Subject: Two-wheel robot car chassis for school kits

Hello,

We supply electronics kits to schools and coding clubs. We need a two-wheel robot car chassis, steered by running its wheels at different speeds, on which pupils mount their own boards. We expect to take 20,000 a year and can pay about 8 euros each, without boards or cells.

It runs on flat indoor floors and desktops. It must turn on the spot between maze walls 180 mm apart, loose leads aside. It carries 0.5 kg of cells and boards, placed around the middle, and should reach 0.5 m/s with that load in about half a second. The bare chassis should weigh under 300 g. Pupils will hold the wheels at full voltage to see what happens, and nothing may strip.

It has to work with what our schools own:
- 6 V packs, and a two-channel motor driver good for 1 A a channel.
- One fork-type light sensor per wheel, dropped from above through a 14 by 7 mm opening. It should count travel in steps of 12 mm or less.
- An upper plate on four M3 posts, in a rectangle 65 mm across by 93 mm along.

Bare boards will lie on the chassis, so its surface must not short them. Our boards change about once a year, and the hole layout must follow without new tooling. A teacher must be able to swap a worn drive unit with a screwdriver and a small spanner.

We understand that you mould plastics and rubber, turn, mill, cast, press and laser-cut, bend tube and head wire, and buy motors, fasteners, bearings, electronics and plating from the usual trade suppliers.

Regards,
Purchasing, school kits

# The design

**Turning between the walls**

The chassis may weigh 300 g, but I aim for 240 g. With the payload that makes 0.74 kg, or 7.3 N. Reaching 0.5 m/s in half a second takes 1 m/s², so 0.74 N, and rolling drag at 3% adds 0.22 N. On a 65 mm wheel that is 0.96 × 0.0325 / 2 = 0.016 N m a side. The harder case for the gears is a held wheel.

The lane gives me a turning radius of 90 mm. The upper plate sets the deck: a post 32.5 out and 54 back lies 63 mm from the middle, so with its hole and some land the deck becomes a disc of 135. Wheels outside a full disc would reach 67.5 + 3.5 + 26 = 97 mm and hit the walls. An axle near one end, 32.5 mm from the rear of a 135 mm deck, puts the nose 102.5 mm from the turning centre, which also fails. So the axle goes through the middle and the wheels stand in notches, with an 86 mm waist between tyres 93 mm apart. The furthest point is then the tyre's shoulder, 72 out and 29 ahead: 78 mm, a circle of 156.

The deck must insulate, and its holes change yearly. Aluminium would short the boards, and a mould would need rework for each layout. Plywood chars at the cut and varies in thickness, which matters for slotted joints. I take 2.5 mm acrylic, laser-cut: about 10,200 mm² × 2.5 × 0.00119 = 30 g. A new layout is only a new cutting file.

**Forty-eight to one, beside a light sensor**

A brushed size 130 motor is the cheapest that fits 6 V and 1 A. It runs 9,600 rpm free. A reduction of 96 would give 100 rpm, or 0.34 m/s, which is too slow. At 48 the wheel turns at 200 rpm free and I estimate 0.12 N m stalled. Under 0.016 N m it keeps 200 × (1 − 0.016/0.12) = 173 rpm, or 0.59 m/s. At 0.5 m/s, 147 rpm, it still has 0.032 N m. The car asks 0.016 of that, and spinning up the rotor, about 6 g at a mean radius of 4 mm, another 0.006 × 0.004² × 48² × 31 = 0.007.

Metal spur gearmotors 25 mm across would survive stalls easily, but at about 90 g each they take the chassis past 300 g, and they strain the price. Plastic gears it is. A motor in line with the axle would need 18.8 mm of gearbox plus 27.5 mm of motor, 46.3 of the 46.5 mm between tyre and centreline, with no room for a sensor disc. So the motor lies lengthways and drives through a crown gear: 9 to 27, 15 to 30, 15 to 30 and 9 to 36 teeth, 3 × 2 × 2 × 4. All are module 0.5, and from the crown gear on the drive passes back and forth between two 2 mm steel pins 11.25 mm apart.

Acetal and nylon alternate along the train, since unlike plastics wear better on each other. The last stage decides its strength. At stall the tip of an output tooth takes 120 / 9.3 = 12.9 N. With a lever of 0.97 mm on a root 0.8 thick and 2.2 wide, that is about 53 MPa if one tooth takes everything; acetal yields at about 65.

The wheel's share of the weight, 3.6 N, hangs 18.7 mm outside the outer bearing. With 16.2 mm between bearings, the inner one takes 4.2 N and the outer 7.8 N. With the wheel held, the last gear pushes on the shaft with 120 / 8.46 = 14 N, which adds up to 2 N at the inner one or 12 N at the outer. The outer then bears 20 N over 5.4 × 1.65 mm, or 2.2 MPa, where ABS yields at about 40, so plain bores in the ABS case do and I save four ball bearings. The output shaft is two plastic ends joined by a steel pin, so that the first spur gear can run loose between them. The pin's squared 1.5 mm end sees up to 6.2 × 12.9 = 80 N mm, or about 190 MPa across its corners, which bolt steel takes in a single stall. Rolling bends it by 4.2 × 12.9 = 54 N mm, or about 130 MPa, to and fro at every turn, and the square's shoulder is a notch. I have yet to work out its fatigue, which may call for a hardened or thicker pin.

Each inner shaft end carries a black disc with twenty slots: 204 / 20 = 10.2 mm of travel each. The disc rises 1 mm into a cross-shaped window in the deck. The sensor's outer leg would land on the gearbox, which reaches 1.5 mm under the opening, so I mould a pocket 1.8 mm deep into the case there. A ready-made flat-sided gearmotor would block it, and 40,000 units a year share the tools. The pocket appears above and below the shaft, so one gearmotor serves both sides, turned over.

**Hanging the drive from the sheet**

Steel angle brackets would add a pressing. Instead four T-shaped tabs, cut from the deck's own sheet, drop through it and clamp each gearbox between two, with two M3 x 30 screws. The gearbox is 23 mm high, so it bears on the deck's underside and takes the payload directly. The upper nut's flat lies against the same surface and cannot turn. At stall the gearbox can lever on its rear edge, 5.2 mm from the screws: 120 / 5.2 = 23 N, or 12 N a tab. Over 7.6 × 2.5 mm that is 0.6 MPa.

The motor's top lies only 1.5 mm under the deck, too little for a screw head. That is why the posts stand 39 ahead of the axle and 54 behind it, rather than evenly. They go on before the gearmotors.

Four leads, 1.2 mm thick, are pinched under the soft straps that hold the motors, so a tug does not reach the solder. They run rearward and end loose 60 to 110 mm behind the deck. A 17 mm hole ahead of the axle passes the pupils' own wires.

**Feet that must not steal the load**

With one foot the car tips as soon as the pack sits on the wrong side, so it gets one at each end. A plain glide is cheapest, but 39.5 mm ahead of the axle, with the pack 25 mm ahead, it carries 4.9 × 25 / 39.5 = 3.1 N and drags about 0.9 N, more than the 0.6 N that the motors have to spare at 0.5 m/s. I use swivel casters with 24 mm rollers and 13.5 mm trail. Each turns on fifteen loose 3 mm balls between a plate and a fork, both pressed from 0.91 mm steel and held by a headed rivet. They hang on three standoffs each, since three points seat without rocking. The screws that hold these to the deck are nylon, so that their heads can't short a board.

Four rigid supports on a floor do not share load well, so the rollers sit 1 mm above the tyres' plane. I estimate 0.6 to 0.7 mm of deck sag under the payload, and journal play adds 0.15.

The wheels are ABS rims with hollow thermoplastic-rubber tyres stretched between flanges.

**Assembly and service**

The gears are stacked on their pins in the inner case, greased and closed in with two screws. The motor slides into its cradle and the strap hooks over it, then the disc is pushed on. Tabs drop into the deck, gearmotors come up between them, then casters, then wheels. Screws on acrylic get 0.05 N m: 83 N, or 8 MPa under a standoff. To swap a drive, free its two leads from the driver, pull the wheel and undo two screws.

**Against the email**

- Lane of 180 mm: met, 156.
- 0.5 m/s in half a second, loaded: to be tested with driver and fuse in circuit; met by calculation only with a full 6 V at the motors: at 0.5 m/s they have 0.032 N m a side against 0.023 needed. Any voltage lost in the driver, or in the fuse named below, comes off this; the spare 0.009 N m covers 0.009 / 0.12 × 6 = 0.45 V.
- 0.5 kg: to be tested. The sag leaves only about 0.15 mm under the rollers. The pack must stay within about 25 mm of the axle, or the tyres lose grip.
- Under 300 g: met on estimate. Deck and tabs 34, gearmotors 60, wheels 60, discs 3, casters 56, hardware and leads 26: about 239 g.
- Stalled wheels: missed for heat, and to be tested for the teeth; 53 MPa against 65 is thin for repeated stalls, and the nylon pinion's tooth takes 120 / 4 / 2.9 = 10.3 N with a lever of 1 mm on a root 0.85 thick and 2.2 wide, or 39 MPa, which leaves little once it is moist. A wheel caught at speed must stop the rotor too, which adds to both; if a tooth fails, the last pair must be made wider. A held motor also makes 6 V × 1 A = 6 W of heat within a pupil's reach, with nothing to end it. Each needs a self-resetting fuse at its upper solder tag, since the rear roller swings past below the lower one. Its rating has to be found by test, and its size and fixing follow from that; it adds to the price.
- 6 V and 1 A a channel: to be tested for a stalled motor, which draws the whole 1 A and leaves no margin for a fresh pack; missed for one reversed at speed, which draws nearly 2. Twice the winding resistance would halve both, but also the 0.032 N m at 0.5 m/s, to less than the 0.023 needed; besides, a self-resetting fuse trips surely only at about twice the current it holds, and a stall of 0.5 A is too near twice the model's 0.19 A running. So I ask the buyer: can the driver stand that peak, or the program stop the wheels first?
- Sensor opening and 12 mm steps: met, 14 by 7 and 10.2.
- Upper plate: met, 65 by 93, with the posts fitted before the gearmotors.
- No shorts: met, by the acrylic sheet and six nylon M3 x 6 caster screws. Steel heads would be joined through the caster plates, and bare boards would have to keep off them. 83 N puts 17 MPa on each screw, which nylon bears if creep doesn't slacken it.
- New hole layouts without tooling: met.
- Drive swap: met, with a cross-head screwdriver and a 5.5 mm spanner.
- 8 euros at 20,000 a year: not costed; pieces, tools and fuses have to be priced before release. One gearmotor for both sides, plain bores, a brushed motor and tabs from the deck's sheet serve it.

The rigid casters leave one need open: flat floors and desktops. With the front roller on a step, the frame at the axle rises 61/87 of it, so above 1.4 mm the tyres hang free. A change of grade of over 3 degrees does the same. Under the payload the rollers start to unload the tyres at 0.15 × 87/61 = 0.2 mm. The buyer has yet to say how flat the schools' surfaces are; if they have higher joints, one caster must be sprung. Two holes at the front leave only 1 mm of acrylic to the rim and suit ties, not loads.

The model that follows has no fuses yet. Release waits for them, for a way to reverse within the driver's limit, for the output pin's fatigue sum, the price and the word on floors, and for tests of the 0.5 kg load, the loaded start through driver and fuse, the stall current on a fresh pack, the fuses and gear teeth under repeated and sudden stalls, and the nylon screws' grip.

design.py (build123d, millimetres) builds the pieces and their assembly, and ends with product, the parts list, where each made piece names the folder of its shop programs. Its other words: bodies: what moves as one, the first standing still; joins: how the copies of a body hold; joints: a tree, each at 0 in the pose drawn; couples: gears, screws, belts and cables; rolls: how it runs on the floor; cables: drawn only; order: each copy with the way it comes from, and how far; show: about six seconds of the product at work; along: threaded on before the wire is fixed; carries: the load of its use; yearly: how many are made in a year; spec: the ratings, loads, sizes and flows of such a product; drives: what moves each axis; tools: tool points with their payload. Part 1 of 2:

FILE: design.py
"""Round two-wheel acrylic robot car chassis with two TT gearmotors and two swivel casters.

x runs along the axle to the robot's left, y to the rear, z up from the floor.
"""
from math import acos, cos, degrees, hypot, pi, radians, sin, sqrt, tan

from build123d import *


BASE = (Align.CENTER, Align.CENTER, Align.MIN)
HANG = (Align.CENTER, Align.CENTER, Align.MAX)
DRAFT = 0.6  # degrees on moulded walls
LEAN = tan(radians(DRAFT))
RUN = 0.2  # play of a moulded or punched bore on its shaft
GEAR_RUN = 0.1  # the same in the gear train, whose bores are cored by ground pins and hold +-0.03
TIGHT = 0.02  # interference of a moulded bore; its crush ribs add 0.2
CRUSH_H, CRUSH_W, CRUSH_PITCH, CRUSH_RIBS = 0.1, 0.4, 2, 3  # ribs in a push-on bore, which its shaft crushes
LEAD_IN, LEAD_IN_TAPER = 0.3, 9  # at the mouths of bores and sockets
SNUG, END_PLAY = 0.04, 0.15  # play of a pin in its seat, and along a shaft

# Deck
SHEET_T = 2.5  # deck and tabs are nested on one sheet
DECK_D, DECK_Z = 135, 44
WAIST, NOTCH_L, NOTCH_FLARE, EAR_R = 86, 75, 8, 3
M3_HOLE = 3.4
CABLE_HOLE_D, CABLE_HOLE_Y = 17, -17.5
WINDOW_X, DISC_ARM, SENSOR_ARM = 17.5, (6.4, 20), (14, 7)
OVAL_X, OVAL, OVAL_END_R = 6.8, (5, 3.5), 1.25
POST_X, POST_Y = 32.5, (-39, 54)  # for the four posts of an upper deck, ahead of and behind the gearmotors; the posts go on first
RIM_HOLES = [(41.7, 48), (22.5, 59)]  # in each quarter
END_HOLES = [(14, -63.3), (8, 51.5)]  # on each side

# Motor tabs
TAB_H, TAB_W, TAB_HEAD, TAB_SLOT_L, TAB_PLAY = 32, 11, (15, 5), 4.6, 0.2

# Wheels
TYRE_D, TYRE_W, TRACK = 65, 26, 119
AXLE_Z = TYRE_D / 2
BLOCKS, BLOCK_L, BLOCK_H, TREAD_JOG, CROWN_DROP = 30, 4.7, 0.7, 0.8, 1.5
SEAM_W, SEAM_H = 0.5, 0.3  # the ridge round the tread's middle
BLOCK_ROWS = [(0.8, 3.5), (4.9, 7.7), (9, 11.8)]  # from the tyre's middle outward
TYRE_WALL, BEAD_W, BEAD_GRIP = 1.9, 1.8, 0.8  # the beads are stretched 3% on the rim, and hold about three times the stall torque
RIM_D, RIM_W, FLANGE_W, BARREL_D, BARREL_BORE = 52, 25, 1.5, 49.6, 46
MOUTH_D, MOUTH_DEPTH, RIM_EDGE = 50.2, 1.8, 0.3  # the flared mouth clears the motor screws' heads by 0.7
LIP_W, LIP_H, LEDGE_D, LEDGE_T = 1.3, 0.9, 41, 1.3
SPOKES, SPOKE_W, SPOKE_TIP_R, SPOKE_SPREAD, SPOKE_FILLET = 5, 5, 20, 10, 7
SPOKE_FACE, SPOKE_BACK = 12, 8.2  # from the wheel's middle
DISH_D, DISH_FLOOR_D, DISH_DEPTH, BUTTON_D, BUTTON_H, HUB_WALL = 19.2, 14.5, 4, 8.8, 2.3, 1.7
BUTTON_DIMPLE = (1, 0.3)
HUB_D, HUB_CORE_D, RIB_T, RIB_H = 9, 3.2, 1.1, (3, 7)  # rib heights at hub and barrel

# Encoder discs
DISC_D, DISC_T, DISC_WEB, DISC_RIM, DISC_HUB_D = 25, 3, 2, 1.1, 8.4
SLOTS, SLOT_W, SLOT_R = 20, 1.3, (7.4, 11)

# TT gearbox: x from the output shaft toward the motor, z along the shaft toward the wheel; under the deck
GEARBOX_X = 32.4
CASE_NOSE, CASE_REAR, CASE_W, CASE_CORNER = -11.2, 25.8, 18.8, 4.5
CASE_H = 2 * (DECK_Z - AXLE_Z)
CASE_WALL, CASE_FLOOR = 1.4, 1.5
ROOM_Z = CASE_W / 2 - CASE_FLOOR
MOUNT_X, MOUNT_PITCH, MOUNT_HOLE, MOUNT_BOSS_D = 20.6, 17.5, 3.1, 5.1  # TT motor mounting face
CASE_SCREWS = [(22.7, 5), (22.7, -5)]
CASE_SCREW_D, CASE_SCREW_L, CASE_SCREW_SINK, SCREW_BOSS_D, PILOT_D, PASSAGE_D = 2, 14, 2, 4.2, 1.6, 2.2
NOSE_PEGS, REAR_PEGS = [(-8.6, 8.7), (-8.6, -8.7)], [(23.9, 9), (23.9, -9)]
PEG_D, PEG_H, PEG_BOSS_D = 1.5, 2, 3.2
LUG, LUG_HOLE = (5, 5, 1.3), 2.6
CRADLE_END, CRADLE_D, CRADLE_Z, CRADLE_END_DRAFT = 37, 22.5, 8.6, 3
HOOK_X, HOOK_L, HOOK_W, BARB, BARB_Z, BARB_T, HOOK_WINDOW_L = 30, 2.4, 4.6, 0.6, 10, 0.9, 2
STUD_D, STUD_H = 4, 2  # a stud on each face, which holds the end of the gear pin
COLLAR_D = 8  # round the shaft's bore, inside
RELIEF_W, RELIEF_Y, RELIEF_CORNER = SENSOR_ARM[1] + 1, 4.2, 0.5  # a pocket in the inner face for the outer leg of a 14 x 7 fork sensor
RELIEF_Z = GEARBOX_X - WINDOW_X - SENSOR_ARM[0] / 2 - 0.3
INNER_BEARING_Z = RELIEF_Z - CASE_WALL
POCKET_PLAY, POCKET_LEAD_IN = 0.1, (1.2, 20)  # round the motor; length and angle of the mouth
SHAFT_D, SHAFT_FLATS, SHAFT_L, FLAT_L = 5.4, 3.6, 36.8, 7.9  # TT motor output shaft
SHOULDER_Z = SHAFT_L / 2 - FLAT_L
TIP_HOLE_D, TIP_HOLE_DEPTH = 1.8, 3.6  # in each end of the shaft
STRAP_W, STRAP_T, STRAP_BAR, STRAP_BEND, STRAP_RING_D, STRAP_STRETCH = 8.6, 1.2, 2.2, 3, 13.6, 0.5  # the soft strap is moulded short, and pulls the motor home

# Gear train, greased, acetal on nylon in turn: 3 x 2 x 2 x 4 = 48 to 1
# Contact ratios: 1.63 in the middle stages and 1.37 in the last; 1.31 and 1.19 with all play taken up
MODULE, PRESSURE, BACKLASH = 0.5, 20, 0.1
SMALL_PINION, CROWN_TEETH, PINION, WHEEL, OUTPUT_TEETH = 9, 27, 15, 30, 36
MOTOR_SHIFT, SHIFT, LAST_SHIFT = 0.4, 0.25, 0.5
MOTOR_PINION_FORM = (SMALL_PINION, MOTOR_SHIFT, 0.85, 1.25)  # teeth; shift, addendum and dedendum in modules
PINION_FORM, WHEEL_FORM = (PINION, SHIFT, 1.05, 1.45), (WHEEL, -SHIFT, 1.1, 1.4)
LAST_PINION_FORM, OUTPUT_FORM = (SMALL_PINION, LAST_SHIFT, 0.85, 1.45), (OUTPUT_TEETH, -LAST_SHIFT, 1.15, 1.25)
CENTRES = MODULE * (PINION + WHEEL) / 2
PIN_D, GEAR_PIN_L, GEAR_PIN_ROOM = 2, 20, 0.6  # ISO 2338 pin, pressed home in the inner case; the room beyond its tip takes its +-0.5 of length
OUTPUT_PIN_L, PIN_POINT, SQUARE, SQUARE_CORNER, SQUARE_TIGHT = 20, 0.4, 1.5, 0.2, 0.05  # its square ends lie within its diameter, and stop short of the shaft's flats
GEAR_HUB_D, THRUST_D = 6, 7.2
RING_D, RING_H = 3.6, 0.6  # each idler runs on a ring under its hub, and is gated beside it, where the gate's stub touches nothing
CROWN_R, CROWN_BACK, CROWN_ROOT, CROWN_TIP = (6.6, 7.8), -4.2, -3, -2
CROWN_FOOT, CROWN_TOP = CROWN_BACK - RING_H, 1  # the crown runs against its boss, which sets the depth of its mesh
FIRST_WHEEL, SECOND_WHEEL, OUTPUT_WHEEL = (-1.5, 0.7), (3.4, 4.7), (5.1, 7.3)  # faces along z
SOCKET_Z, SECOND_TOP = OUTPUT_WHEEL  # the sockets of output gear and stub open this far from the seam
FIRST_END, OUTER_BEARING_Z = SOCKET_Z - END_PLAY, SECOND_TOP + END_PLAY
MOTOR_PINION_L, PINION_CAP = 5, 0.8  # its closed end stops on the tip of the motor's shaft

# Size 130 motor: z along its shaft from the front face
MOTOR_X, MOTOR_D, MOTOR_FLATS, MOTOR_L, CAN_L, CAN_T = 25.9, 20, 15, 25, 20, 0.6
FRONT_BOSS_D, FRONT_BOSS_L, REAR_BOSS_D, REAR_BOSS_L, MOTOR_SHAFT_L, BUSH_D = 6, 1.6, 10, 2, 8.5, 4.8
CAP_WALL, CAP_KEY, CAP_GROOVE, CAN_TAB = 1.2, (4, 2), (2.6, 0.7), (2, 1.6)
DIMPLE_D, DIMPLE_Z, LANCE, LANCE_PITCH = 2.4, -2.4, (1.6, 6.5), 7  # the magnets' stops in the can
ROTOR_D, STACK, POLE_W, POLE_SHOE, AIR_GAP = 12.8, (-13.5, -4.5), 1.8, 1, 0.4
COIL_T, COIL_H = 1.8, 2.8
COMMUTATOR_D, BRUSH_Z, BRUSH_W, BRUSH_T, TAG_X, TAG_TIP = 3.6, -21.6, 2.2, 0.3, 5.6, 10.8
TAG_EYE = TAG_TIP - BRUSH_W / 2

# Casters
CASTER_Y = {"front": -39.5, "rear": 47.5}
CASTER_PITCH = (28.5, 22.5)
SWIVELLED = {"front": -5, "rear": 0}  # degrees from pointing straight ahead
EMPTY_CORNER = {"front": (1, 1), "rear": (-1, -1)}  # each caster hangs on three standoffs
STANDOFF_L, STANDOFF_AF, STANDOFF_STUD, STANDOFF_DEPTH = 8, 4.7, 6, 5.5
STEEL_T = 0.91
PLATE, PLATE_CORNER, PLATE_WAIST, PLATE_SCALLOP, PLATE_HOLE, PLATE_DISH_R = (38, 33), 4, (34, 31), 28, 3.6, 13.6
PLATE_Z = DECK_Z - STANDOFF_L - STEEL_T  # underside of its flange
FORK_Z, FORK_R, FORK_W, FORK_NECK_R, FORK_BEND = 27.5, 12, 16.8, 4, 1.8
FORK_NOSE, EYE_R, SKIRT_SIDE, SKIRT_BACK = 14.6, 4, 7.5, 4.5
ROLLER_D, ROLLER_W, TRAIL, ROLLER_CROWN = 24, 13, 13.5, 0.7
CASTER_LIFT = 1  # above the tyres' plane, so that the tyres carry the load; the payload's sag and the journals' play take up 0.85
FORK_DROP = FORK_Z - CASTER_LIFT - ROLLER_D / 2
ROLLER_HUB_D, ROLLER_RECESS_D, ROLLER_WEB = 7.4, 18.4, 3  # cored out on both sides to an even wall
AXLE_D, AXLE_HEAD, AXLE_CURL, AXLE_BORE, AXLE_BORE_DEPTH = 4, (7.8, 1.3), (6.2, 1.1), 2.6, 1.5
BALLS, BALL_D, RACE_R = 15, 3, 7.5
RACE_BEND = BALL_D / 2 + 0.1 + STEEL_T / 2  # radius of the grooves at mid-thickness
FORK_FLANK, PLATE_FLANK, GROOVE_W = 20, 30, 1.1
GROOVE_END = RACE_R + GROOVE_W + 0.5
FORK_GROOVE = GROOVE_W * tan(radians(FORK_FLANK)) - RACE_BEND * (1 / cos(radians(FORK_FLANK)) - 1)
BALL_Z = FORK_Z - FORK_GROOVE + BALL_D / 2
RIDGE = BALL_Z + BALL_D / 2 + STEEL_T / 2 + RACE_BEND * (1 / cos(radians(PLATE_FLANK)) - 1) - PLATE_Z
RIDGE_FLANKS = (1.6, 2.9)  # inward and outward
PLATE_CENTRE = RIDGE - RIDGE_FLANKS[0] * tan(radians(PLATE_FLANK))
CUP_FLAT_R, CUP_R, CUP_CONE = 5.8, 7.5, 30
CASTER_PLAY = 0.3  # along the swivel, and on each side of the roller
CUP_Z = FORK_Z - 2 * STEEL_T - CASTER_PLAY
KING_D, KING_TAIL_D, KING_HEAD, KING_PEEN = 6, 4, (8.4, 1.4), (6, 1.1)
KING_SHOULDER = PLATE_Z + PLATE_CENTRE - STEEL_T / 2 - CUP_Z
RIVET_PLAY, HEAD_EDGE = 0.1, 0.5

# Fasteners and leads; screws that bear on acrylic are finger-tight, 0.05 N m: 83 N, and 8 MPa under a standoff or nut
M3, M3_HEAD, M3_POINT, TAPPING_HEAD, TAPPING_POINT = 3, (5.6, 2.4), (0.35, 2.3), (3.8, 1.65), (1.6, 0.4)
DECK_SCREW_L, MOTOR_SCREW_L, NUT_AF, NUT_H, LEAD_D = 6, 30, 5.5, 2.4, 1.2
LEAD_BEND, LEAD_TUCK = 3 * LEAD_D, {1: (38.4, 11), -1: (40.3, 8.3)}  # upper and lower tag: y under the strap, and height off the motor's axis behind it


def polar(r, angle):
    return r * cos(angle), r * sin(angle)


def involute(angle):
    return tan(angle) - angle


def half_tooth(teeth, shift, r):
    """Half the angle that an involute tooth spans at radius r."""
    pitch_r, alpha = MODULE * teeth / 2, radians(PRESSURE)
    thickness = MODULE * (pi / 2 + 2 * shift * tan(alpha)) - BACKLASH / 2
    return thickness / (2 * pitch_r) + involute(alpha) - involute(acos(min(pitch_r * cos(alpha) / r, 1)))


def gear_outline(teeth, shift, addendum, dedendum):
    """A spur gear with round roots and one tooth on +x."""
    pitch_r = MODULE * teeth / 2
    root, tip = pitch_r + MODULE * (shift - dedendum), pitch_r + MODULE * (shift + addendum)
    foot = pitch_r * cos(radians(PRESSURE))
    flank = [(r, half_tooth(teeth, shift, r)) for r in (foot, (foot + tip) / 2, tip)]
    step, spread = 2 * pi / teeth, flank[0][1]
    with BuildSketch() as gear:
        with BuildLine():
            for k in range(teeth):
                at = k * step
                for side in (-1, 1):
                    ThreePointArc(*[polar(r, at + side * half) for r, half in flank])
                Line(polar(tip, at - flank[2][1]), polar(tip, at + flank[2][1]))
                ThreePointArc(polar(foot, at + spread), polar(root, at + step / 2), polar(foot, at + step - spread))
        make_face()
    return gear.sketch


def pinion_teeth(form, low, high):
    """A pinion whose tips are chamfered at the upper end, which slides into mesh."""
    teeth, shift, addendum, _ = form
    end = MODULE * (teeth / 2 + shift + addendum) - LEAD_IN
    with BuildPart() as pinion:
        extrude(Plane.XY.offset(low) * gear_outline(*form), high - low)
        with Locations((0, 0, high)):
            Cone(end + high - low, end, high - low, align=HANG, mode=Mode.INTERSECT)
    return pinion.part


def crown_tooth_section(r):
    """A crown tooth cut square to its radius at r: the rack that the motor pinion rolls on there."""
    rolling = r * SMALL_PINION / CROWN_TEETH
    slope = tan(acos(MODULE * SMALL_PINION / 2 * cos(radians(PRESSURE)) / rolling))
    half = pi * r / CROWN_TEETH - rolling * half_tooth(SMALL_PINION, MOTOR_SHIFT, rolling) - BACKLASH / 2
    root, tip = (half - (z + rolling) * slope for z in (CROWN_ROOT, CROWN_TIP))
    with BuildSketch(Plane.YZ.offset(r)) as tooth:
        Polygon((-root, CROWN_ROOT), (root, CROWN_ROOT), (tip, CROWN_TIP), (-tip, CROWN_TIP), align=None)
    return tooth.sketch


def double_d(d, flats):
    """A circle with two flats, square to y."""
    with BuildSketch() as section:
        Circle(d / 2)
        Rectangle(d + 1, flats, mode=Mode.INTERSECT)
    return section.sketch


def shaft_socket():
    """The section of a socket for the TT shaft: snug on its round flanks, with two crush ribs on each flat."""
    with BuildSketch() as socket:
        add(double_d(SHAFT_D - TIGHT, SHAFT_FLATS))
        with GridLocations(CRUSH_PITCH, SHAFT_FLATS, 2, 2):
            Ellipse(CRUSH_W / 2, CRUSH_H, mode=Mode.SUBTRACT)
    return socket.sketch


def lead_in(d, z):
    """The chamfer at the mouth of a bore that runs up from z."""
    with BuildPart() as mouth:
        with Locations((0, 0, z)):
            Cone(d / 2 + LEAD_IN, d / 2 - LEAD_IN, 2 * LEAD_IN, align=BASE)
    return mouth.part


def plain_bore(d, low, high):
    """A straight bore with a lead-in at its lower end."""
    with BuildPart() as bore:
        with BuildSketch(Plane.XZ):
            Polygon((0, low), (d / 2 + LEAD_IN, low), (d / 2, low + LEAD_IN), (d / 2, high), (0, high), align=None)
        revolve(axis=Axis.Z)
    return bore.part


def ribbed_bore(low, high):
    """A press seat for a pin, with crush ribs, and a lead-in at its lower end."""
    with BuildPart() as bore:
        with BuildSketch(Plane.XY.offset(low)):
            Circle((PIN_D - TIGHT) / 2)
            with PolarLocations(PIN_D / 2, CRUSH_RIBS, start_angle=30):
                Ellipse(CRUSH_H, CRUSH_W / 2, mode=Mode.SUBTRACT)
        extrude(amount=high - low)
        add(lead_in(PIN_D - TIGHT, low))
    return bore.part


def cored_bore(d, low, waist, high):
    """A moulded bore of diameter d at its waist, which opens with the draft toward both ends."""
    with BuildPart() as bore:
        with BuildSketch(Plane.XZ):
            Polygon((0, low), (d / 2 + (waist - low) * LEAN, low), (d / 2, waist), (d / 2 + (high - waist) * LEAN, high), (0, high), align=None)
        revolve(axis=Axis.Z)
    return bore.part


def pressed_section(points, radius):
    """The half section of a round steel pressing, from points (r, z) at mid-thickness."""
    with BuildSketch(Plane.XZ) as section:
        with BuildLine():
            FilletPolyline(*points, radius=radius)
        trace(line_width=STEEL_T)
    return section.sketch


# ---------------------------------------------------------------- deck

def deck_outline():
    flare = DECK_D / 2 * tan(radians(NOTCH_FLARE))
    with BuildSketch() as outline:
        Circle(DECK_D / 2)
        with PolarLocations(WAIST / 2, 2):
            Polygon((0, -NOTCH_L / 2), (DECK_D / 2, -NOTCH_L / 2 - flare), (DECK_D / 2, NOTCH_L / 2 + flare), (0, NOTCH_L / 2), align=None, mode=Mode.SUBTRACT)
        fillet([v for v in outline.vertices() if abs(v.X) > WAIST / 2 + 1], EAR_R)
        fillet([v for v in outline.vertices() if abs(abs(v.X) - WAIST / 2) < 0.01], SHEET_T / 2)
    return outline.sketch


def oval():
    long, short = (size / 2 for size in OVAL)
    flank = (long ** 2 + short ** 2 - 2 * long * OVAL_END_R) / (2 * (short - OVAL_END_R))
    tip = sqrt(short * (2 * flank - short))
    with BuildSketch() as hole:
        with BuildLine():
            for side in (1, -1):
                ThreePointArc((-tip, 0), (0, side * short), (tip, 0))
        make_face()
        fillet(hole.vertices(), OVAL_END_R)
    return hole.sketch


def make_deck():
    with BuildPart() as deck:
        with BuildSketch():
            add(deck_outline())
            with Locations((0, CABLE_HOLE_Y)):
                Circle(CABLE_HOLE_D / 2, mode=Mode.SUBTRACT)
            with GridLocations(2 * WINDOW_X, 0, 2, 1):  # windows for the encoder discs and their fork sensors
                Rectangle(*DISC_ARM, mode=Mode.SUBTRACT)
                Rectangle(*SENSOR_ARM, mode=Mode.SUBTRACT)
            with GridLocations(2 * OVAL_X, 0, 2, 1):
                add(oval(), mode=Mode.SUBTRACT)
            with Locations([(side * GEARBOX_X, MOUNT_X) for side in (1, -1)]):  # a slot and an edge recess for each pair of tabs
                with GridLocations(CASE_W + SHEET_T, 0, 2, 1):
                    Rectangle(SHEET_T + TAB_PLAY, TAB_W + TAB_PLAY, mode=Mode.SUBTRACT)
        extrude(amount=SHEET_T)
        for y in POST_Y:  # each post hole has a spare twin at the other end; those over the motors take wires or ties only
            with GridLocations(2 * POST_X, 2 * abs(y), 2, 2):
                Hole(M3_HOLE / 2)
        with Locations([(0, y) for y in CASTER_Y.values()]):
            with GridLocations(*CASTER_PITCH, 2, 2):
                Hole(M3_HOLE / 2)
        for x, y in RIM_HOLES:
            with GridLocations(2 * x, 2 * y, 2, 2):
                Hole(M3_HOLE / 2)
        with Locations([(side * x, y) for x, y in END_HOLES for side in (1, -1)]):
            Hole(M3_HOLE / 2)
    return deck.part


def make_motor_tab():
    """Its origin is level with the axle."""
    shoulder = DECK_Z + SHEET_T - AXLE_Z
    foot = shoulder + TAB_HEAD[1] - TAB_H
    with BuildPart() as tab:
        with BuildSketch() as outline:
            with Locations((0, foot)):
                Rectangle(TAB_W, shoulder - foot, align=(Align.CENTER, Align.MIN))
            with Locations((0, shoulder)):
                Rectangle(*TAB_HEAD, align=(Align.CENTER, Align.MIN))
            fillet(outline.vertices().group_by(Axis.Y)[0], 2)
            fillet(outline.vertices().group_by(Axis.Y)[-1], 0.8)
            with Locations((0, -MOUNT_PITCH / 2)):
                Circle(M3_HOLE / 2, mode=Mode.SUBTRACT)
            with Locations((0, MOUNT_PITCH / 2)):
                SlotOverall(TAB_SLOT_L, M3_HOLE, rotation=90, mode=Mode.SUBTRACT)
        extrude(amount=SHEET_T / 2, both=True)
    return tab.part


# ---------------------------------------------------------------- gearbox

def case_outline(inset=0):
    with BuildSketch() as outline:
        with Locations(((CASE_NOSE + CASE_REAR) / 2, 0)):
            Rectangle(CASE_REAR - CASE_NOSE - 2 * inset, CASE_H - 2 * inset)
        fillet(outline.vertices().group_by(Axis.X)[0], CASE_CORNER - inset)
    return outline.sketch


def cradle_solid(d, flat_z):
    """Half a flat-sided barrel along x, from the gearbox's rear wall to the drafted end of the cradle."""
    start = CASE_REAR - CASE_WALL / 2
    with BuildPart() as barrel:
        extrude(Plane.YZ.offset(start) * double_d(d, 2 * flat_z), CRADLE_END - start)
        with BuildSketch():
            Rectangle(2 * CRADLE_END, 2 * CASE_H)
        extrude(amount=CASE_W, taper=CRADLE_END_DRAFT, mode=Mode.INTERSECT)
    return barrel.part


def motor_pocket():
    section, (mouth, angle) = double_d(MOTOR_D + POCKET_PLAY, MOTOR_FLATS + POCKET_PLAY), POCKET_LEAD_IN
    flare = 2 * mouth * tan(radians(angle))
    with BuildPart() as pocket:
        extrude(Plane.YZ.offset(CASE_REAR) * section, MOTOR_L)
        loft([Plane.YZ.offset(CRADLE_END - mouth) * section, Plane.YZ.offset(CRADLE_END) * double_d(MOTOR_D + POCKET_PLAY + flare, MOTOR_FLATS + POCKET_PLAY + flare)], ruled=True)
        with BuildSketch():
            with Locations((CASE_REAR, 0)):
                Rectangle(MOTOR_L, 2 * CASE_H, align=(Align.MIN, Align.CENTER))
        extrude(amount=CASE_W, taper=DRAFT, mode=Mode.INTERSECT)
    return pocket.part


def sensor_reliefs():
    """A pocket above and below the shaft, since the unit is turned over for the other side."""
    with BuildPart() as reliefs:
        with BuildSketch(Plane.XY.offset(RELIEF_Z)):
            with GridLocations(0, 2 * RELIEF_Y + CASE_H / 2, 1, 2):
                RectangleRounded(RELIEF_W, CASE_H / 2, RELIEF_CORNER)
        extrude(amount=CASE_W / 2)
    return reliefs.part


def hook_window():
    """The opening under the strap hook, through which its barb is moulded."""
    with BuildPart() as window:
        with Locations((HOOK_X, 0, MOTOR_FLATS / 2 - 0.5)):
            Box(HOOK_WINDOW_L, HOOK_W + 0.6, BARB_Z - MOTOR_FLATS / 2 + 0.5, align=(Align.MAX, Align.CENTER, Align.MIN))
    return window.part


def case_half():
    """What both halves share; the seam is at z = 0."""
    mounts = [(MOUNT_X, side * MOUNT_PITCH / 2) for side in (1, -1)]
    with BuildPart() as case:
        extrude(case_outline(), CASE_W / 2, taper=DRAFT)
        fillet([e for e in case.edges().group_by(Axis.Z)[-1] if e.center().X < CASE_REAR - 1], 0.8)
        add(cradle_solid(CRADLE_D, CRADLE_Z))
        extrude(case_outline(CASE_WALL), ROOM_Z, taper=DRAFT, mode=Mode.SUBTRACT)
        fillet(case.faces().filter_by(Plane.XY).filter_by_position(Axis.Z, ROOM_Z - 0.01, ROOM_Z + 0.01).edges(), 0.4)
        for places, d in ((mounts, MOUNT_BOSS_D), (CASE_SCREWS, SCREW_BOSS_D), (NOSE_PEGS, PEG_BOSS_D)):
            with Locations(places):
                Cone(d / 2, d / 2 + ROOM_Z * LEAN, ROOM_Z, align=BASE)
        wall_x, wall_y = CASE_REAR - CASE_WALL / 2, (CASE_H - CASE_WALL) / 2
        for side, mount, screw in zip((1, -1), mounts, CASE_SCREWS):  # webs that tie the rear bosses into the corners
            with BuildSketch():
                Polygon(*[mount, screw, (wall_x, screw[1]), (wall_x, side * wall_y), (MOUNT_X, side * wall_y)][::side], align=None)
            extrude(amount=ROOM_Z, taper=-DRAFT)
        add(motor_pocket(), mode=Mode.SUBTRACT)
        with Locations(Plane((MOTOR_X, 0, 0), z_dir=(-1, 0, 0))):  # seat of the motor's front boss, and way in for its pinion
            add(plain_bore(FRONT_BOSS_D + RUN, 0, MOTOR_X - MOUNT_X + 0.5), mode=Mode.SUBTRACT)
        with Locations((CASE_NOSE + CASE_WALL / 2, 0)):
            Box(LUG[0] + CASE_WALL / 2, *LUG[1:], align=(Align.MAX, Align.CENTER, Align.MIN))
        with BuildSketch(Plane.XZ):  # strap hook
            Polygon((HOOK_X, CRADLE_Z), (HOOK_X + HOOK_L, CRADLE_Z), (HOOK_X + HOOK_L / 3, BARB_Z + BARB_T), (HOOK_X - BARB, BARB_Z + BARB_T), (HOOK_X - BARB, BARB_Z), (HOOK_X, BARB_Z), align=None)
        extrude(amount=HOOK_W / 2, both=True)
        add(hook_window(), mode=Mode.SUBTRACT)
        with Locations((CENTRES, 0, CASE_W / 2)):
            Cylinder(STUD_D / 2, STUD_H, align=BASE)
        with Locations(mounts):
            Cone(MOUNT_HOLE / 2 + CASE_W / 2 * LEAN, MOUNT_HOLE / 2, CASE_W / 2, align=BASE, mode=Mode.SUBTRACT)
        with Locations((CASE_NOSE - LUG[0] / 2, 0)):
            Hole(LUG_HOLE / 2)
    return case.part


def make_inner_case():
    with BuildPart() as case:
        add(case_half())
        with Locations((0, 0, INNER_BEARING_Z)):  # the floor steps in behind the sensor's pockets, and lengthens the shaft's bearing
            Box(RELIEF_W + 2 * CASE_WALL, CASE_H - CASE_WALL, CASE_W / 2 - CASE_FLOOR / 2 - INNER_BEARING_Z, align=BASE)
        add(sensor_reliefs(), mode=Mode.SUBTRACT)
        add(plain_bore(SHAFT_D + GEAR_RUN, INNER_BEARING_Z, CASE_W), mode=Mode.SUBTRACT)
        with Locations((CENTRES, 0, ROOM_Z)):  # gear pin's boss
            Cone(STUD_D / 2, STUD_D / 2 + 0.3, ROOM_Z + CROWN_FOOT, align=HANG)
        with Locations((CENTRES, 0)):
            add(ribbed_bore(-CROWN_FOOT, GEAR_PIN_L / 2), mode=Mode.SUBTRACT)
        with Locations(CASE_SCREWS):
            Cone(PILOT_D / 2, PILOT_D / 2 - ROOM_Z * LEAN, ROOM_Z, align=BASE, mode=Mode.SUBTRACT)
            add(lead_in(PILOT_D, 0), mode=Mode.SUBTRACT)
        with Locations(NOSE_PEGS + REAR_PEGS):
            Cone(PEG_D / 2 - 0.1, PEG_D / 2, PEG_H, align=HANG)
        chamfer(case.edges().group_by(Axis.Z)[0], LEAD_IN)
    return case.part


def make_outer_case():
    with BuildPart() as case:
        add(case_half())
        for x, d in ((0, COLLAR_D), (CENTRES, STUD_D)):  # the output gear and the second spur gear run against these
            with Locations((x, 0, OUTER_BEARING_Z)):
                Cylinder(d / 2, CASE_FLOOR, align=BASE)
        add(plain_bore(SHAFT_D + GEAR_RUN, OUTER_BEARING_Z, CASE_W), mode=Mode.SUBTRACT)
        with Locations((CENTRES, 0)):
            add(plain_bore(PIN_D + SNUG, OUTER_BEARING_Z, GEAR_PIN_L / 2 + GEAR_PIN_ROOM), mode=Mode.SUBTRACT)
        with Locations([(x, y, CASE_W / 2) for x, y in CASE_SCREWS]):
            Cylinder(CASE_SCREW_D + 0.8, CASE_SCREW_SINK + CASE_WALL, align=HANG)
            Cylinder(CASE_SCREW_D, CASE_SCREW_SINK, align=HANG, mode=Mode.SUBTRACT)
            Cone(PASSAGE_D / 2 + ROOM_Z * LEAN, PASSAGE_D / 2 - CASE_FLOOR * LEAN, CASE_W / 2, align=HANG, mode=Mode.SUBTRACT)
        with Locations(NOSE_PEGS + REAR_PEGS):
            Cone((PEG_D + 0.1) / 2, (PEG_D + 0.1) / 2 - 3 * PEG_H * LEAN, 3 * PEG_H, align=BASE, mode=Mode.SUBTRACT)
    return case.part


def strap_outline(offset):
    """The room inside the strap, grown by offset; the legs open a little toward their tips."""
    tip, back = HOOK_X - STRAP_BAR, MOTOR_X + MOTOR_L
    at_tip, at_back = (CRADLE_Z + (CRADLE_END - x) * LEAN + offset for x in (tip, back + offset))
    with BuildSketch(Plane.XZ) as outline:
        Polygon((tip, -at_tip), (back + offset, -at_back), (back + offset, at_back), (tip, at_tip), align=None)
        fillet(outline.vertices().group_by(Axis.X)[-1], STRAP_BEND + offset)
    return outline.sketch


def make_motor_strap():
    with BuildPart() as strap:
        extrude(strap_outline(STRAP_T), STRAP_W, both=True)
        extrude(strap_outline(0), STRAP_W, both=True, mode=Mode.SUBTRACT)
        with BuildSketch(Plane.YZ):  # a band that widens to a ring round the motor's rear boss
            Rectangle(STRAP_W, 2 * CASE_W)
            Circle(STRAP_RING_D / 2)
        extrude(amount=MOTOR_X + 2 * MOTOR_L, mode=Mode.INTERSECT)
        with Locations((HOOK_X + STRAP_STRETCH, 0)):
            Box(HOOK_L + 2 * BARB, HOOK_W + 0.4, 2 * CASE_W, align=(Align.MIN, Align.CENTER, Align.CENTER), mode=Mode.SUBTRACT)
        with Locations(Plane.YZ.offset(MOTOR_X + MOTOR_L)):
            Hole((REAR_BOSS_D + RUN) / 2)
    return strap.part


def make_motor_pinion():
    with BuildPart() as pinion:
        add(pinion_teeth(MOTOR_PINION_FORM, 0, MOTOR_PINION_L))
        add(ribbed_bore(0, MOTOR_PINION_L - PINION_CAP), mode=Mode.SUBTRACT)
    return pinion.part


def make_crown_gear():
    with BuildPart() as tooth:
        loft([crown_tooth_section(r) for r in CROWN_R], ruled=True)
    with BuildPart() as gear:
        with Locations((0, 0, CROWN_BACK)):
            Cylinder(CROWN_R[1] + 0.1, CROWN_ROOT - CROWN_BACK, align=BASE)
            Cylinder(RING_D / 2, RING_H, align=HANG)
        with PolarLocations(0, CROWN_TEETH, start_angle=180 / CROWN_TEETH):
            add(tooth.part)
        add(pinion_teeth(PINION_FORM, CROWN_ROOT, CROWN_TOP))
        add(plain_bore(PIN_D + GEAR_RUN, CROWN_FOOT, CROWN_TOP), mode=Mode.SUBTRACT)
    return gear.part


def make_first_spur_gear():
    low, high = FIRST_WHEEL
    with BuildPart() as gear:
        extrude(Plane.XY.offset(low) * gear_outline(*WHEEL_FORM), high - low)
        add(pinion_teeth(PINION_FORM, high, FIRST_END))
        with Locations((0, 0, low)):
            Cylinder(GEAR_HUB_D / 2, low + FIRST_END - RING_H, align=HANG)
            Cylinder(RING_D / 2, low + FIRST_END, align=HANG)
        add(plain_bore(PIN_D + GEAR_RUN, -FIRST_END, FIRST_END), mode=Mode.SUBTRACT)
    return gear.part


def make_second_spur_gear():
    (low, high), foot = SECOND_WHEEL, CROWN_TOP + END_PLAY
    with BuildPart() as gear:
        extrude(Plane.XY.offset(low) * gear_outline(*WHEEL_FORM), high - low)
        add(pinion_teeth(LAST_PINION_FORM, high, SECOND_TOP))
        with Locations((0, 0, low)):
            Cylinder(GEAR_HUB_D / 2, low - foot - RING_H, align=HANG)
            Cylinder(RING_D / 2, low - foot, align=HANG)
        add(plain_bore(PIN_D + GEAR_RUN, foot, SECOND_TOP), mode=Mode.SUBTRACT)
    return gear.part


def shaft_end():
    """One end of the output shaft: journal and flats."""
    with BuildPart() as shaft:
        with Locations((0, 0, SOCKET_Z)):
            Cylinder(SHAFT_D / 2, SHOULDER_Z - SOCKET_Z, align=BASE)
        extrude(Plane.XY.offset(SHOULDER_Z) * double_d(SHAFT_D, SHAFT_FLATS), FLAT_L)
        chamfer(shaft.edges().group_by(Axis.Z)[-1], 0.4)
        with Locations((0, 0, SHAFT_L / 2)):
            Hole(TIP_HOLE_D / 2, TIP_HOLE_DEPTH)
    return shaft.part


def square_socket():
    """The press seat of the output pin's end, which stops on its floor."""
    side = SQUARE - SQUARE_TIGHT
    with BuildPart() as socket:
        with BuildSketch(Plane.XY.offset(SOCKET_Z)):
            RectangleRounded(side, side, SQUARE_CORNER)
        extrude(amount=OUTPUT_PIN_L / 2 - SOCKET_Z)
        add(lead_in(PIN_D - LEAD_IN, SOCKET_Z))
    return socket.part


def make_output_gear():
    low, high = OUTPUT_WHEEL
    with BuildPart() as gear:
        extrude(Plane.XY.offset(low) * gear_outline(*OUTPUT_FORM), high - low)
        add(shaft_end())
        add(square_socket(), mode=Mode.SUBTRACT)
    return gear.part


def make_shaft_stub():
    with BuildPart() as stub:
        add(shaft_end())
        with Locations((0, 0, SOCKET_Z)):  # thrust flange
            Cylinder(THRUST_D / 2, INNER_BEARING_Z - END_PLAY - SOCKET_Z, align=BASE)
        add(square_socket(), mode=Mode.SUBTRACT)
    return stub.part


def make_output_pin():
    """Square at both ends, it carries the stub and the encoder disc round with the output gear, and bears the overhung wheel's bending."""
    with BuildPart() as pin:
        Cylinder(PIN_D / 2, OUTPUT_PIN_L)
        chamfer(pin.edges().filter_by(GeomType.CIRCLE), PIN_POINT)
        with BuildSketch(Plane.XY.offset(SOCKET_Z), Plane.YX.offset(SOCKET_Z)):
            Circle(PIN_D)
            RectangleRounded(SQUARE, SQUARE, SQUARE_CORNER, mode=Mode.SUBTRACT)
        extrude(amount=OUTPUT_PIN_L / 2, mode=Mode.SUBTRACT)
    return pin.part


def make_gear_pin():
    with BuildPart() as pin:
        Cylinder(PIN_D / 2, GEAR_PIN_L, align=BASE)
        chamfer(pin.edges().filter_by(GeomType.CIRCLE), 0.2)
    return pin.part


# ---------------------------------------------------------------- motor (bought as one unit)

def make_motor_can():
    with BuildPart() as can:
        extrude(double_d(MOTOR_D, MOTOR_FLATS), -CAN_L)
        fillet(can.edges().group_by(Axis.Z)[-1], 0.8)
        Cylinder(FRONT_BOSS_D / 2, FRONT_BOSS_L, align=BASE)
        extrude(Plane.XY.offset(-CAN_T) * double_d(MOTOR_D - 2 * CAN_T, MOTOR_FLATS - 2 * CAN_T), -CAN_L, mode=Mode.SUBTRACT)
        with Locations((0, 0, -CAN_L)):
            Box(MOTOR_D + 1, *CAP_KEY, align=BASE, mode=Mode.SUBTRACT)
        r, root = MOTOR_D / 2, CAP_KEY[1] - CAN_L
        for side in (1, -1):  # a tab bent into the end cap's groove, and a dimple that stops the magnet
            with BuildSketch(Plane.XZ):
                Polygon(*[(side * (r - inset), z) for inset, z in ((CAN_T, root), (CAP_GROOVE[1], root - CAN_TAB[1]), (CAN_T / 2, root - CAN_TAB[1]), (0.1, root))][::side], align=None)
            extrude(amount=CAN_TAB[0] / 2, both=True)
            with Locations((side * r, 0, DIMPLE_Z)):
                Cylinder(DIMPLE_D / 2, CAN_T, rotation=(0, 90, 0), mode=Mode.SUBTRACT)
            with Locations((side * LANCE_PITCH / 2, MOTOR_FLATS / 2, -CAN_L / 2)):  # lances between the magnets
                Box(LANCE[0], CAN_T, LANCE[1], mode=Mode.SUBTRACT)
        Hole(BUSH_D / 2)
    return can.part


def make_motor_bush():
    with BuildPart() as bush:
        with Locations((0, 0, -CAN_T)):
            Cylinder(BUSH_D / 2, FRONT_BOSS_L + CAN_T, align=BASE)
        Hole((PIN_D + SNUG) / 2)
    return bush.part


def make_motor_magnet():
    with BuildPart() as magnet:
        with BuildSketch(Plane.XZ):
            with Locations((ROTOR_D / 2 + AIR_GAP, sum(STACK) / 2)):
                Rectangle((MOTOR_D - ROTOR_D) / 2 - CAN_T - AIR_GAP, STACK[1] - STACK[0] + 3, align=(Align.MIN, Align.CENTER))
        revolve(axis=Axis.Z, revolution_arc=90)
    return magnet.part


def make_motor_brush():
    """A leaf that presses on the commutator and comes out through the end cap as a solder tag."""
    touch = (COMMUTATOR_D + BRUSH_T) / 2
    with BuildPart() as brush:
        with BuildSketch():
            with BuildLine():
                FilletPolyline((TAG_X, TAG_TIP), (TAG_X, 4.6), (touch, 2.6), (touch, -1.5), radius=0.8)
            trace(line_width=BRUSH_T)
        extrude(amount=BRUSH_W / 2, both=True)
        with Locations(Plane.YZ * Pos(TAG_EYE, 0)):
            Hole(0.5)
    return brush.part


def make_motor_end_cap():
    with BuildPart() as cap:
        extrude(Plane.XY.offset(-CAN_L) * double_d(MOTOR_D, MOTOR_FLATS), CAN_L - MOTOR_L)
        fillet(cap.edges().group_by(Axis.Z)[0], 1.6)
        with BuildSketch(Plane.XY.offset(-CAN_L)):
            Circle(MOTOR_D / 2)
            Rectangle(MOTOR_D + 1, CAP_KEY[0], mode=Mode.INTERSECT)
        extrude(amount=CAP_KEY[1])
        with Locations((0, 0, -MOTOR_L)):
            Cylinder(REAR_BOSS_D / 2, REAR_BOSS_L, align=HANG)
        extrude(Plane.XY.offset(CAP_WALL - MOTOR_L) * double_d(MOTOR_D - 2 * CAP_WALL, MOTOR_FLATS - 2 * CAP_WALL), MOTOR_L, mode=Mode.SUBTRACT)
        with GridLocations(MOTOR_D, 0, 2, 1):  # grooves for the can's tabs
            Box(2 * CAP_GROOVE[1], CAP_GROOVE[0], MOTOR_L, align=HANG, mode=Mode.SUBTRACT)
        with Locations([(side * TAG_X, MOTOR_FLATS / 2, BRUSH_Z) for side in (1, -1)]):
            Box(BRUSH_T, 4 * CAP_WALL, BRUSH_W, mode=Mode.SUBTRACT)
        with Locations((0, 0, -MOTOR_L)):  # the rotor's rear bearing, right through the boss
            Hole((PIN_D + SNUG) / 2)
    return cap.part


def make_motor_rotor():
    """Shaft, three-pole lamination stack, commutator and thrust collars."""
    with BuildPart() as rotor:
        with Locations((0, 0, MOTOR_SHAFT_L)):
            Cylinder(PIN_D / 2, MOTOR_SHAFT_L + MOTOR_L + REAR_BOSS_L + 0.5, align=HANG)
        chamfer(rotor.edges().filter_by(GeomType.CIRCLE), 0.2)
        with BuildSketch(Plane.XY.offset(STACK[0])):
            Circle(ROTOR_D / 2)
            Circle(ROTOR_D / 2 - POLE_SHOE, mode=Mode.SUBTRACT)
            with PolarLocations(ROTOR_D / 2, 3, start_angle=60):
                Rectangle(4 * POLE_SHOE, 1.6, mode=Mode.SUBTRACT)
            with PolarLocations(0, 3):
                Rectangle((ROTOR_D - POLE_SHOE) / 2, POLE_W, align=(Align.MIN, Align.CENTER))
        extrude(amount=STACK[1] - STACK[0])
        with Locations((0, 0, -CAN_T - END_PLAY)):
            Cylinder(COMMUTATOR_D / 2, MOTOR_L - CAN_T - CAP_WALL - 2 * END_PLAY, align=HANG)
    return rotor.part


def make_motor_coil():
    with BuildPart() as coil:
        with BuildSketch(Plane.YZ.offset(COMMUTATOR_D / 2)):
            with Locations((0, sum(STACK) / 2)):
                RectangleRounded(POLE_W + 2 * COIL_T, STACK[1] - STACK[0] + 2 * COIL_T, COIL_T)
                Rectangle(POLE_W, STACK[1] - STACK[0], mode=Mode.SUBTRACT)
        extrude(amount=COIL_H)
    return coil.part


# ---------------------------------------------------------------- wheel and encoder disc

WHEEL_Z = TRACK / 2 - GEARBOX_X  # the wheel's middle, along the shaft from the gearbox's seam
HUB_END = SHOULDER_Z - WHEEL_Z
DISC_Z = GEARBOX_X - WINDOW_X


def spoke_star():
    reach, spread = BARREL_BORE / 2, tan(radians(SPOKE_SPREAD))
    root, tip = (SPOKE_W / 2 + (SPOKE_TIP_R - r) * spread for r in (0, reach))
    with BuildSketch() as star:
        with PolarLocations(0, SPOKES, start_angle=90):
            Polygon((0, -root), (reach, -tip), (reach, tip), (0, root), align=None)
        fillet([v for v in star.vertices() if hypot(v.X, v.Y) < SPOKE_TIP_R], SPOKE_FILLET)
    return star.sketch


def make_rim():
    """Its origin is in the wheel's middle; +z is the outer face."""
    lip, face, seat, bore, hub = RIM_D / 2, RIM_W / 2, BARREL_D / 2, BARREL_BORE / 2, HUB_D / 2
    ledge, floor, flange = SPOKE_BACK + LEDGE_T, SPOKE_FACE - DISH_DEPTH, face - FLANGE_W
    with BuildPart() as rim:
        extrude(Plane.XY.offset(SPOKE_BACK) * spoke_star(), SPOKE_FACE - SPOKE_BACK, taper=2)
        with BuildSketch(Plane.XY.offset(SPOKE_BACK)):  # a rib behind each spoke
            with PolarLocations(0, SPOKES, start_angle=90):
                Rectangle((bore + seat) / 2, RIB_T, align=(Align.MIN, Align.CENTER))
        extrude(amount=RIB_H[1], dir=(0, 0, -1), taper=DRAFT)
        with BuildSketch(Plane.XZ):  # the spokes slope down to the ledge at their tips, and the ribs fall toward the hub
            Polygon((SPOKE_TIP_R, SPOKE_FACE), (bore - 0.8, ledge), (lip, ledge), (lip, SPOKE_FACE), align=None)
            Polygon((0, 0), (bore, 0), (bore, SPOKE_BACK - RIB_H[1]), (DISH_D / 2, SPOKE_BACK - RIB_H[0]), (0, SPOKE_BACK - RIB_H[0]), align=None)
        revolve(axis=Axis.Z, mode=Mode.SUBTRACT)
        with BuildSketch(Plane.XZ) as barrel:  # with a flange at each end for the tyre's beads
            Polygon((LEDGE_D / 2, SPOKE_BACK), (bore, SPOKE_BACK), (bore + (SPOKE_BACK + face) * LEAN, MOUTH_DEPTH - face), (MOUTH_D / 2, -face),
                    (lip, -face), (lip, -flange), (seat, 0.1 - flange), (seat, flange - 0.1), (lip, flange), (lip, face),
                    (lip - LIP_W + 0.2, face), (lip - LIP_W, face - LIP_H), (bore - 0.2, face - LIP_H), (bore - 0.3, ledge), (LEDGE_D / 2 + 0.1, ledge), align=None)
            chamfer([v for v in barrel.vertices().group_by(Axis.X)[-1] if abs(v.Y) > flange + 0.1], RIM_EDGE)
        revolve(axis=Axis.Z)
        with BuildSketch(Plane.XZ):  # hub
            Polygon((0, HUB_END), (hub, HUB_END), (hub + (floor - HUB_END) * LEAN, floor - HUB_WALL), (DISH_FLOOR_D / 2 + 1, floor - HUB_WALL),
                    (DISH_D / 2, SPOKE_BACK), (0, SPOKE_BACK), align=None)
        revolve(axis=Axis.Z)
        with Locations((0, 0, floor)):  # dish in the star's middle, with a button in it
            Cone(DISH_FLOOR_D / 2, DISH_D / 2, DISH_DEPTH, align=BASE, mode=Mode.SUBTRACT)
            Cone(BUTTON_D / 2 + 0.2, BUTTON_D / 2, BUTTON_H, align=BASE)
        with Locations((0, 0, floor + BUTTON_H)):
            Cylinder(BUTTON_DIMPLE[0] / 2, BUTTON_DIMPLE[1], align=HANG, mode=Mode.SUBTRACT)
        extrude(Plane.XY.offset(HUB_END) * shaft_socket(), FLAT_L + 0.3, mode=Mode.SUBTRACT)
        extrude(Plane.XY.offset(HUB_END) * double_d(SHAFT_D + 2 * LEAD_IN, SHAFT_FLATS + 2 * LEAD_IN), FLAT_L / 2, taper=LEAD_IN_TAPER, mode=Mode.SUBTRACT)
        with Locations((0, 0, HUB_END)):  # the hub is cored out beyond the socket
            Cone(HUB_CORE_D / 2, HUB_CORE_D / 2 - (floor - HUB_END) * LEAN, floor - HUB_END, align=BASE, mode=Mode.SUBTRACT)
    return rim.part


def tread_blocks():
    """One row of six blocks across the tread, on +x."""
    crown, edge = TYRE_D / 2, BLOCK_ROWS[-1][1] + 0.1
    with BuildPart() as row:
        with BuildSketch(Plane((crown, 0, 0), x_dir=(0, 0, 1), z_dir=(1, 0, 0))):
            for near, far in BLOCK_ROWS:
                jog_near, jog_far = (-TREAD_JOG * min(z / BLOCK_ROWS[0][1], 1) for z in (near, far))
                with PolarLocations(0, 2):
                    Polygon((near, jog_near - BLOCK_L / 2), (far, jog_far - BLOCK_L / 2), (far, jog_far + BLOCK_L / 2), (near, jog_near + BLOCK_L / 2), align=None)
        extrude(amount=-2 * (CROWN_DROP + BLOCK_H))
        with BuildSketch(Plane.XZ):
            with BuildLine():
                top = ThreePointArc((crown - CROWN_DROP, -edge), (crown, 0), (crown - CROWN_DROP, edge))
                foot = ThreePointArc((crown - CROWN_DROP - 2 * BLOCK_H, -edge), (crown - 2 * BLOCK_H, 0), (crown - CROWN_DROP - 2 * BLOCK_H, edge))
                Line(top @ 0, foot @ 0)
                Line(top @ 1, foot @ 1)
            make_face()
        revolve(axis=Axis.Z, mode=Mode.INTERSECT)
    return row.part


def make_tyre():
    crown, side, flange, seat = TYRE_D / 2 - BLOCK_H, TYRE_W / 2, RIM_D / 2 - BEAD_GRIP, BARREL_D / 2 - BEAD_GRIP
    shoulder, bead = crown - CROWN_DROP, RIM_W / 2 - FLANGE_W
    with BuildPart() as tyre:
        with BuildSketch(Plane.XZ):
            with BuildLine():
                ThreePointArc((shoulder, 1 - side), (crown, 0), (shoulder, side - 1))
                ThreePointArc((shoulder - TYRE_WALL + 0.3, BEAD_W - bead - 0.4), (crown - TYRE_WALL, 0), (shoulder - TYRE_WALL + 0.3, bead - BEAD_W + 0.4))
                for s in (1, -1):
                    ThreePointArc((shoulder, s * (side - 1)), (RIM_D / 2 + 2, s * side), (flange, s * (side - 1)))
                    Polyline((flange, s * (side - 1)), (flange, s * bead), (seat, s * (bead - 0.1)), (seat, s * (bead - BEAD_W)))
                    ThreePointArc((seat, s * (bead - BEAD_W)), (RIM_D / 2 + 1.2, s * (side - 2.7)), (shoulder - TYRE_WALL + 0.3, s * (bead - BEAD_W + 0.4)))
            make_face()
            with Locations((crown, 0)):
                Rectangle(2 * SEAM_H, SEAM_W)
        revolve(axis=Axis.Z)
        with PolarLocations(0, BLOCKS, start_angle=180 / BLOCKS):
            add(tread_blocks())
    return tyre.part


def make_encoder_disc():
    """Its hub, toward -z, stops on the shoulder of the shaft stub."""
    with BuildPart() as disc:
        Cylinder(DISC_D / 2, DISC_T)
        with Locations((0, 0, DISC_WEB - DISC_T / 2)):
            Cylinder(DISC_D / 2 - DISC_RIM, DISC_T, align=BASE, mode=Mode.SUBTRACT)
        with Locations((0, 0, DISC_T / 2)):
            Cylinder(DISC_HUB_D / 2, DISC_Z - SHOULDER_Z + DISC_T / 2, align=HANG)
        fillet([e for e in disc.edges().filter_by(GeomType.CIRCLE).filter_by_position(Axis.Z, -DISC_T / 2 - 0.1, DISC_T / 2 - 0.1) if e.radius < DISC_D / 2 - 0.1], 0.35)
        with PolarLocations(sum(SLOT_R) / 2, SLOTS):
            Box(SLOT_R[1] - SLOT_R[0], SLOT_W, 2 * DISC_T, mode=Mode.SUBTRACT)
        extrude(shaft_socket(), FLAT_L, both=True, mode=Mode.SUBTRACT)
        extrude(Plane.XY.offset(SHOULDER_Z - DISC_Z) * double_d(SHAFT_D + 2 * LEAD_IN, SHAFT_FLATS + 2 * LEAD_IN), FLAT_L / 2, taper=LEAD_IN_TAPER, mode=Mode.SUBTRACT)
    return disc.part


# ---------------------------------------------------------------- caster

def plate_outline():
    with BuildSketch() as outline:
        RectangleRounded(*PLATE, PLATE_CORNER)
        for waist, angle in zip(PLATE_WAIST, (0, 90)):
            with PolarLocations(waist / 2 + PLATE_SCALLOP, 2, start_angle=angle):
                Circle(PLATE_SCALLOP, mode=Mode.SUBTRACT)
        fillet([v for v in outline.vertices() if any(abs(at) < size / 2 - PLATE_CORNER - 0.1 for at, size in zip((v.X, v.Y), PLATE))], PLATE_CORNER)
    return outline.sketch


def plate_section(start, end):
    """Centre, ridge over the balls, trough and flange."""
    inward, outward = RIDGE_FLANKS
    trough = RIDGE - outward * tan(radians(PLATE_FLANK))
    return pressed_section([(start, PLATE_CENTRE), (RACE_R - inward, PLATE_CENTRE), (RACE_R, RIDGE), (RACE_R + outward, trough), (PLATE_DISH_R, STEEL_T / 2), (end, STEEL_T / 2)], RACE_BEND)


def make_caster_plate():
    with BuildPart() as plate:
        revolve(plate_section((KING_TAIL_D + RIVET_PLAY) / 2, PLATE[0]), Axis.Z)
        extrude(plate_outline(), STANDOFF_L, both=True, mode=Mode.INTERSECT)
        with GridLocations(*CASTER_PITCH, 2, 2):
            Hole(PLATE_HOLE / 2)
    return plate.part


def fork_form(inset, depth, nose):
    """The drawn shape of the fork, less inset all round: round about the swivel, necked in to the legs."""
    r, half, neck = FORK_R - inset, FORK_W / 2 - inset, FORK_NECK_R + inset
    neck_y = -sqrt((r + neck) ** 2 - (half + neck) ** 2)
    blend_x, blend_y = (half + neck) * r / (r + neck), neck_y * r / (r + neck)
    with BuildPart() as form:
        with BuildSketch(Plane.XY.offset(-inset)):
            with BuildLine():
                ThreePointArc((blend_x, blend_y), (0, r), (-blend_x, blend_y))
                for s in (1, -1):
                    RadiusArc((s * blend_x, blend_y), (s * half, neck_y), -s * neck)
                Polyline((half, neck_y), (half, -nose), (-half, -nose), (-half, neck_y))
            make_face()
        extrude(amount=depth - inset, dir=(0, 0, -1))
        fillet([e for e in form.edges().group_by(Axis.Z)[-1] if e.center().Y > 0.1 - nose], FORK_BEND + STEEL_T - inset)
    return form.part

def fork_groove(start):
    """The fork's top from radius start to just beyond its ball groove."""
    mid = -STEEL_T / 2
    return pressed_section([(start, mid), (RACE_R - GROOVE_W, mid), (RACE_R, mid - GROOVE_W * tan(radians(FORK_FLANK))), (RACE_R + GROOVE_W, mid), (GROOVE_END, mid)], RACE_BEND)


def fork_side():
    """The outline that legs and skirt are trimmed to, seen along the axle."""
    eye = Vector(-TRAIL, -FORK_DROP)
    nose, waist = Vector(-FORK_NOSE, 0), Vector(-1, -SKIRT_SIDE)
    front, back = (eye + (p - eye).normalized().rotate(Axis.Z, s * degrees(acos(EYE_R / (p - eye).length))) * EYE_R for p, s in ((nose, 1), (waist, -1)))
    with BuildSketch(Plane.YZ) as side:
        with BuildLine():
            Polyline(front, nose, (-FORK_NOSE, 1), (FORK_R + 1, 1), (FORK_R + 1, -SKIRT_BACK))
            FilletPolyline((FORK_R + 1, -SKIRT_BACK), waist, back, radius=2 * EYE_R)
            ThreePointArc(back, eye + Vector(0, -EYE_R), front)
        make_face()
    return side.sketch


def make_caster_fork():
    """Its origin is on the swivel axis, in its top face; the legs trail toward -y."""
    with BuildPart() as fork:
        add(fork_form(0, FORK_Z, 2 * TRAIL))
        add(fork_form(STEEL_T, FORK_Z, 2 * TRAIL), mode=Mode.SUBTRACT)
        extrude(fork_side(), FORK_R + 1, both=True, mode=Mode.INTERSECT)
        Cylinder(GROOVE_END, 3 * STEEL_T, mode=Mode.SUBTRACT)
        revolve(fork_groove((KING_D + RUN) / 2), Axis.Z)
        with Locations(Plane.YZ * Pos(-TRAIL, -FORK_DROP)):
            Hole((AXLE_D + RIVET_PLAY) / 2)
    return fork.part


def cup_section(start, end):
    """A flat that bears under the fork, and a cone round the rivet's head."""
    return pressed_section([(start, STEEL_T / 2), (CUP_FLAT_R, STEEL_T / 2), (end, STEEL_T / 2 - (end - CUP_FLAT_R) * tan(radians(CUP_CONE)))], RACE_BEND)


def make_retaining_cup():
    with BuildPart() as cup:
        revolve(cup_section((KING_D + RIVET_PLAY) / 2, 2 * CUP_R), Axis.Z)
        Cylinder(CUP_R, 2 * CUP_R, mode=Mode.INTERSECT)
    return cup.part


def make_king_rivet():
    """As set: the plate is clamped on its shoulder, and the fork turns on the shank below."""
    with BuildPart() as rivet:
        Cylinder(KING_HEAD[0] / 2, KING_HEAD[1], align=HANG)
        fillet(rivet.edges().sort_by(Axis.Z)[0], HEAD_EDGE)
        Cylinder(KING_D / 2, KING_SHOULDER, align=BASE)
        Cylinder(KING_TAIL_D / 2, KING_SHOULDER + STEEL_T, align=BASE)
        with Locations((0, 0, KING_SHOULDER + STEEL_T)):
            Cylinder(KING_PEEN[0] / 2, KING_PEEN[1], align=BASE)
        fillet(rivet.edges().sort_by(Axis.Z)[-1], 0.9)
    return rivet.part


def make_roller_axle():
    """A semi-tubular rivet, set to a fixed length so that the roller keeps its play: flat head toward -z, rolled end toward +z."""
    with BuildPart() as axle:
        Cylinder(AXLE_D / 2, FORK_W)
        with Locations((0, 0, -FORK_W / 2)):
            Cylinder(AXLE_HEAD[0] / 2, AXLE_HEAD[1], align=HANG)
        fillet(axle.edges().sort_by(Axis.Z)[0], HEAD_EDGE)
        with Locations((0, 0, FORK_W / 2)):
            Cylinder(AXLE_CURL[0] / 2, AXLE_CURL[1], align=BASE)
        with Locations((0, 0, FORK_W / 2 - AXLE_BORE_DEPTH)):
            Cylinder(AXLE_BORE / 2, FORK_W, align=BASE, mode=Mode.SUBTRACT)
        fillet(axle.edges().group_by(Axis.Z)[-1], 0.85)
    return axle.part


def make_roller():
    r, side, hub_end = ROLLER_D / 2, ROLLER_W / 2, FORK_W / 2 - STEEL_T - CASTER_PLAY
    with BuildPart() as roller:
        with BuildSketch(Plane.XZ) as section:
            with BuildLine():
                ThreePointArc((r - ROLLER_CROWN, -side), (r, 0), (r - ROLLER_CROWN, side))
                for s in (1, -1):
                    Polyline((r - ROLLER_CROWN, s * side), (ROLLER_RECESS_D / 2, s * side), (ROLLER_RECESS_D / 2 - 0.3, s * ROLLER_WEB / 2),
                             (ROLLER_HUB_D / 2 + 0.3, s * ROLLER_WEB / 2), (ROLLER_HUB_D / 2, s * hub_end), (0, s * hub_end), (0, 0))
            make_face()
            fillet([v for v in section.vertices() if v.X > r - 2 * ROLLER_CROWN], 1.4)
            fillet([v for v in section.vertices() if abs(abs(v.Y) - ROLLER_WEB / 2) < 0.01], 1)
        revolve(axis=Axis.Z)
        add(cored_bore(AXLE_D + RUN, -hub_end, 0, hub_end), mode=Mode.SUBTRACT)
    return roller.part


def make_ball():
    with BuildPart() as ball:
        Sphere(BALL_D / 2)
    return ball.part


# ---------------------------------------------------------------- fasteners

def pan_screw(d, length, head_d, head_h, point):
    """A cross-recess pan head screw; point is (length, diameter) of its tip."""
    with BuildPart() as screw:
        with BuildSketch(Plane.XZ):
            with BuildLine():
                Polyline((0.28 * head_d, head_h), (0, head_h), (0, -length), (point[1] / 2, -length), (d / 2, point[0] - length), (d / 2, 0), (head_d / 2, 0), (head_d / 2, 0.42 * head_h))
                TangentArc((head_d / 2, 0.42 * head_h), (0.28 * head_d, head_h), tangent=(0, 1))
            make_face()
        revolve(axis=Axis.Z)
        for plane in (Plane.XZ, Plane.YZ):
            with BuildSketch(plane):
                Polygon((-0.1 * d, 0.35 * head_h), (0.1 * d, 0.35 * head_h), (d / 2, head_h), (-d / 2, head_h), align=None)
            extrude(amount=0.12 * d, both=True, mode=Mode.SUBTRACT)
    return screw.part


def make_deck_screw():
    return pan_screw(M3, DECK_SCREW_L, *M3_HEAD, M3_POINT)


def make_motor_screw():
    return pan_screw(M3, MOTOR_SCREW_L, *M3_HEAD, M3_POINT)
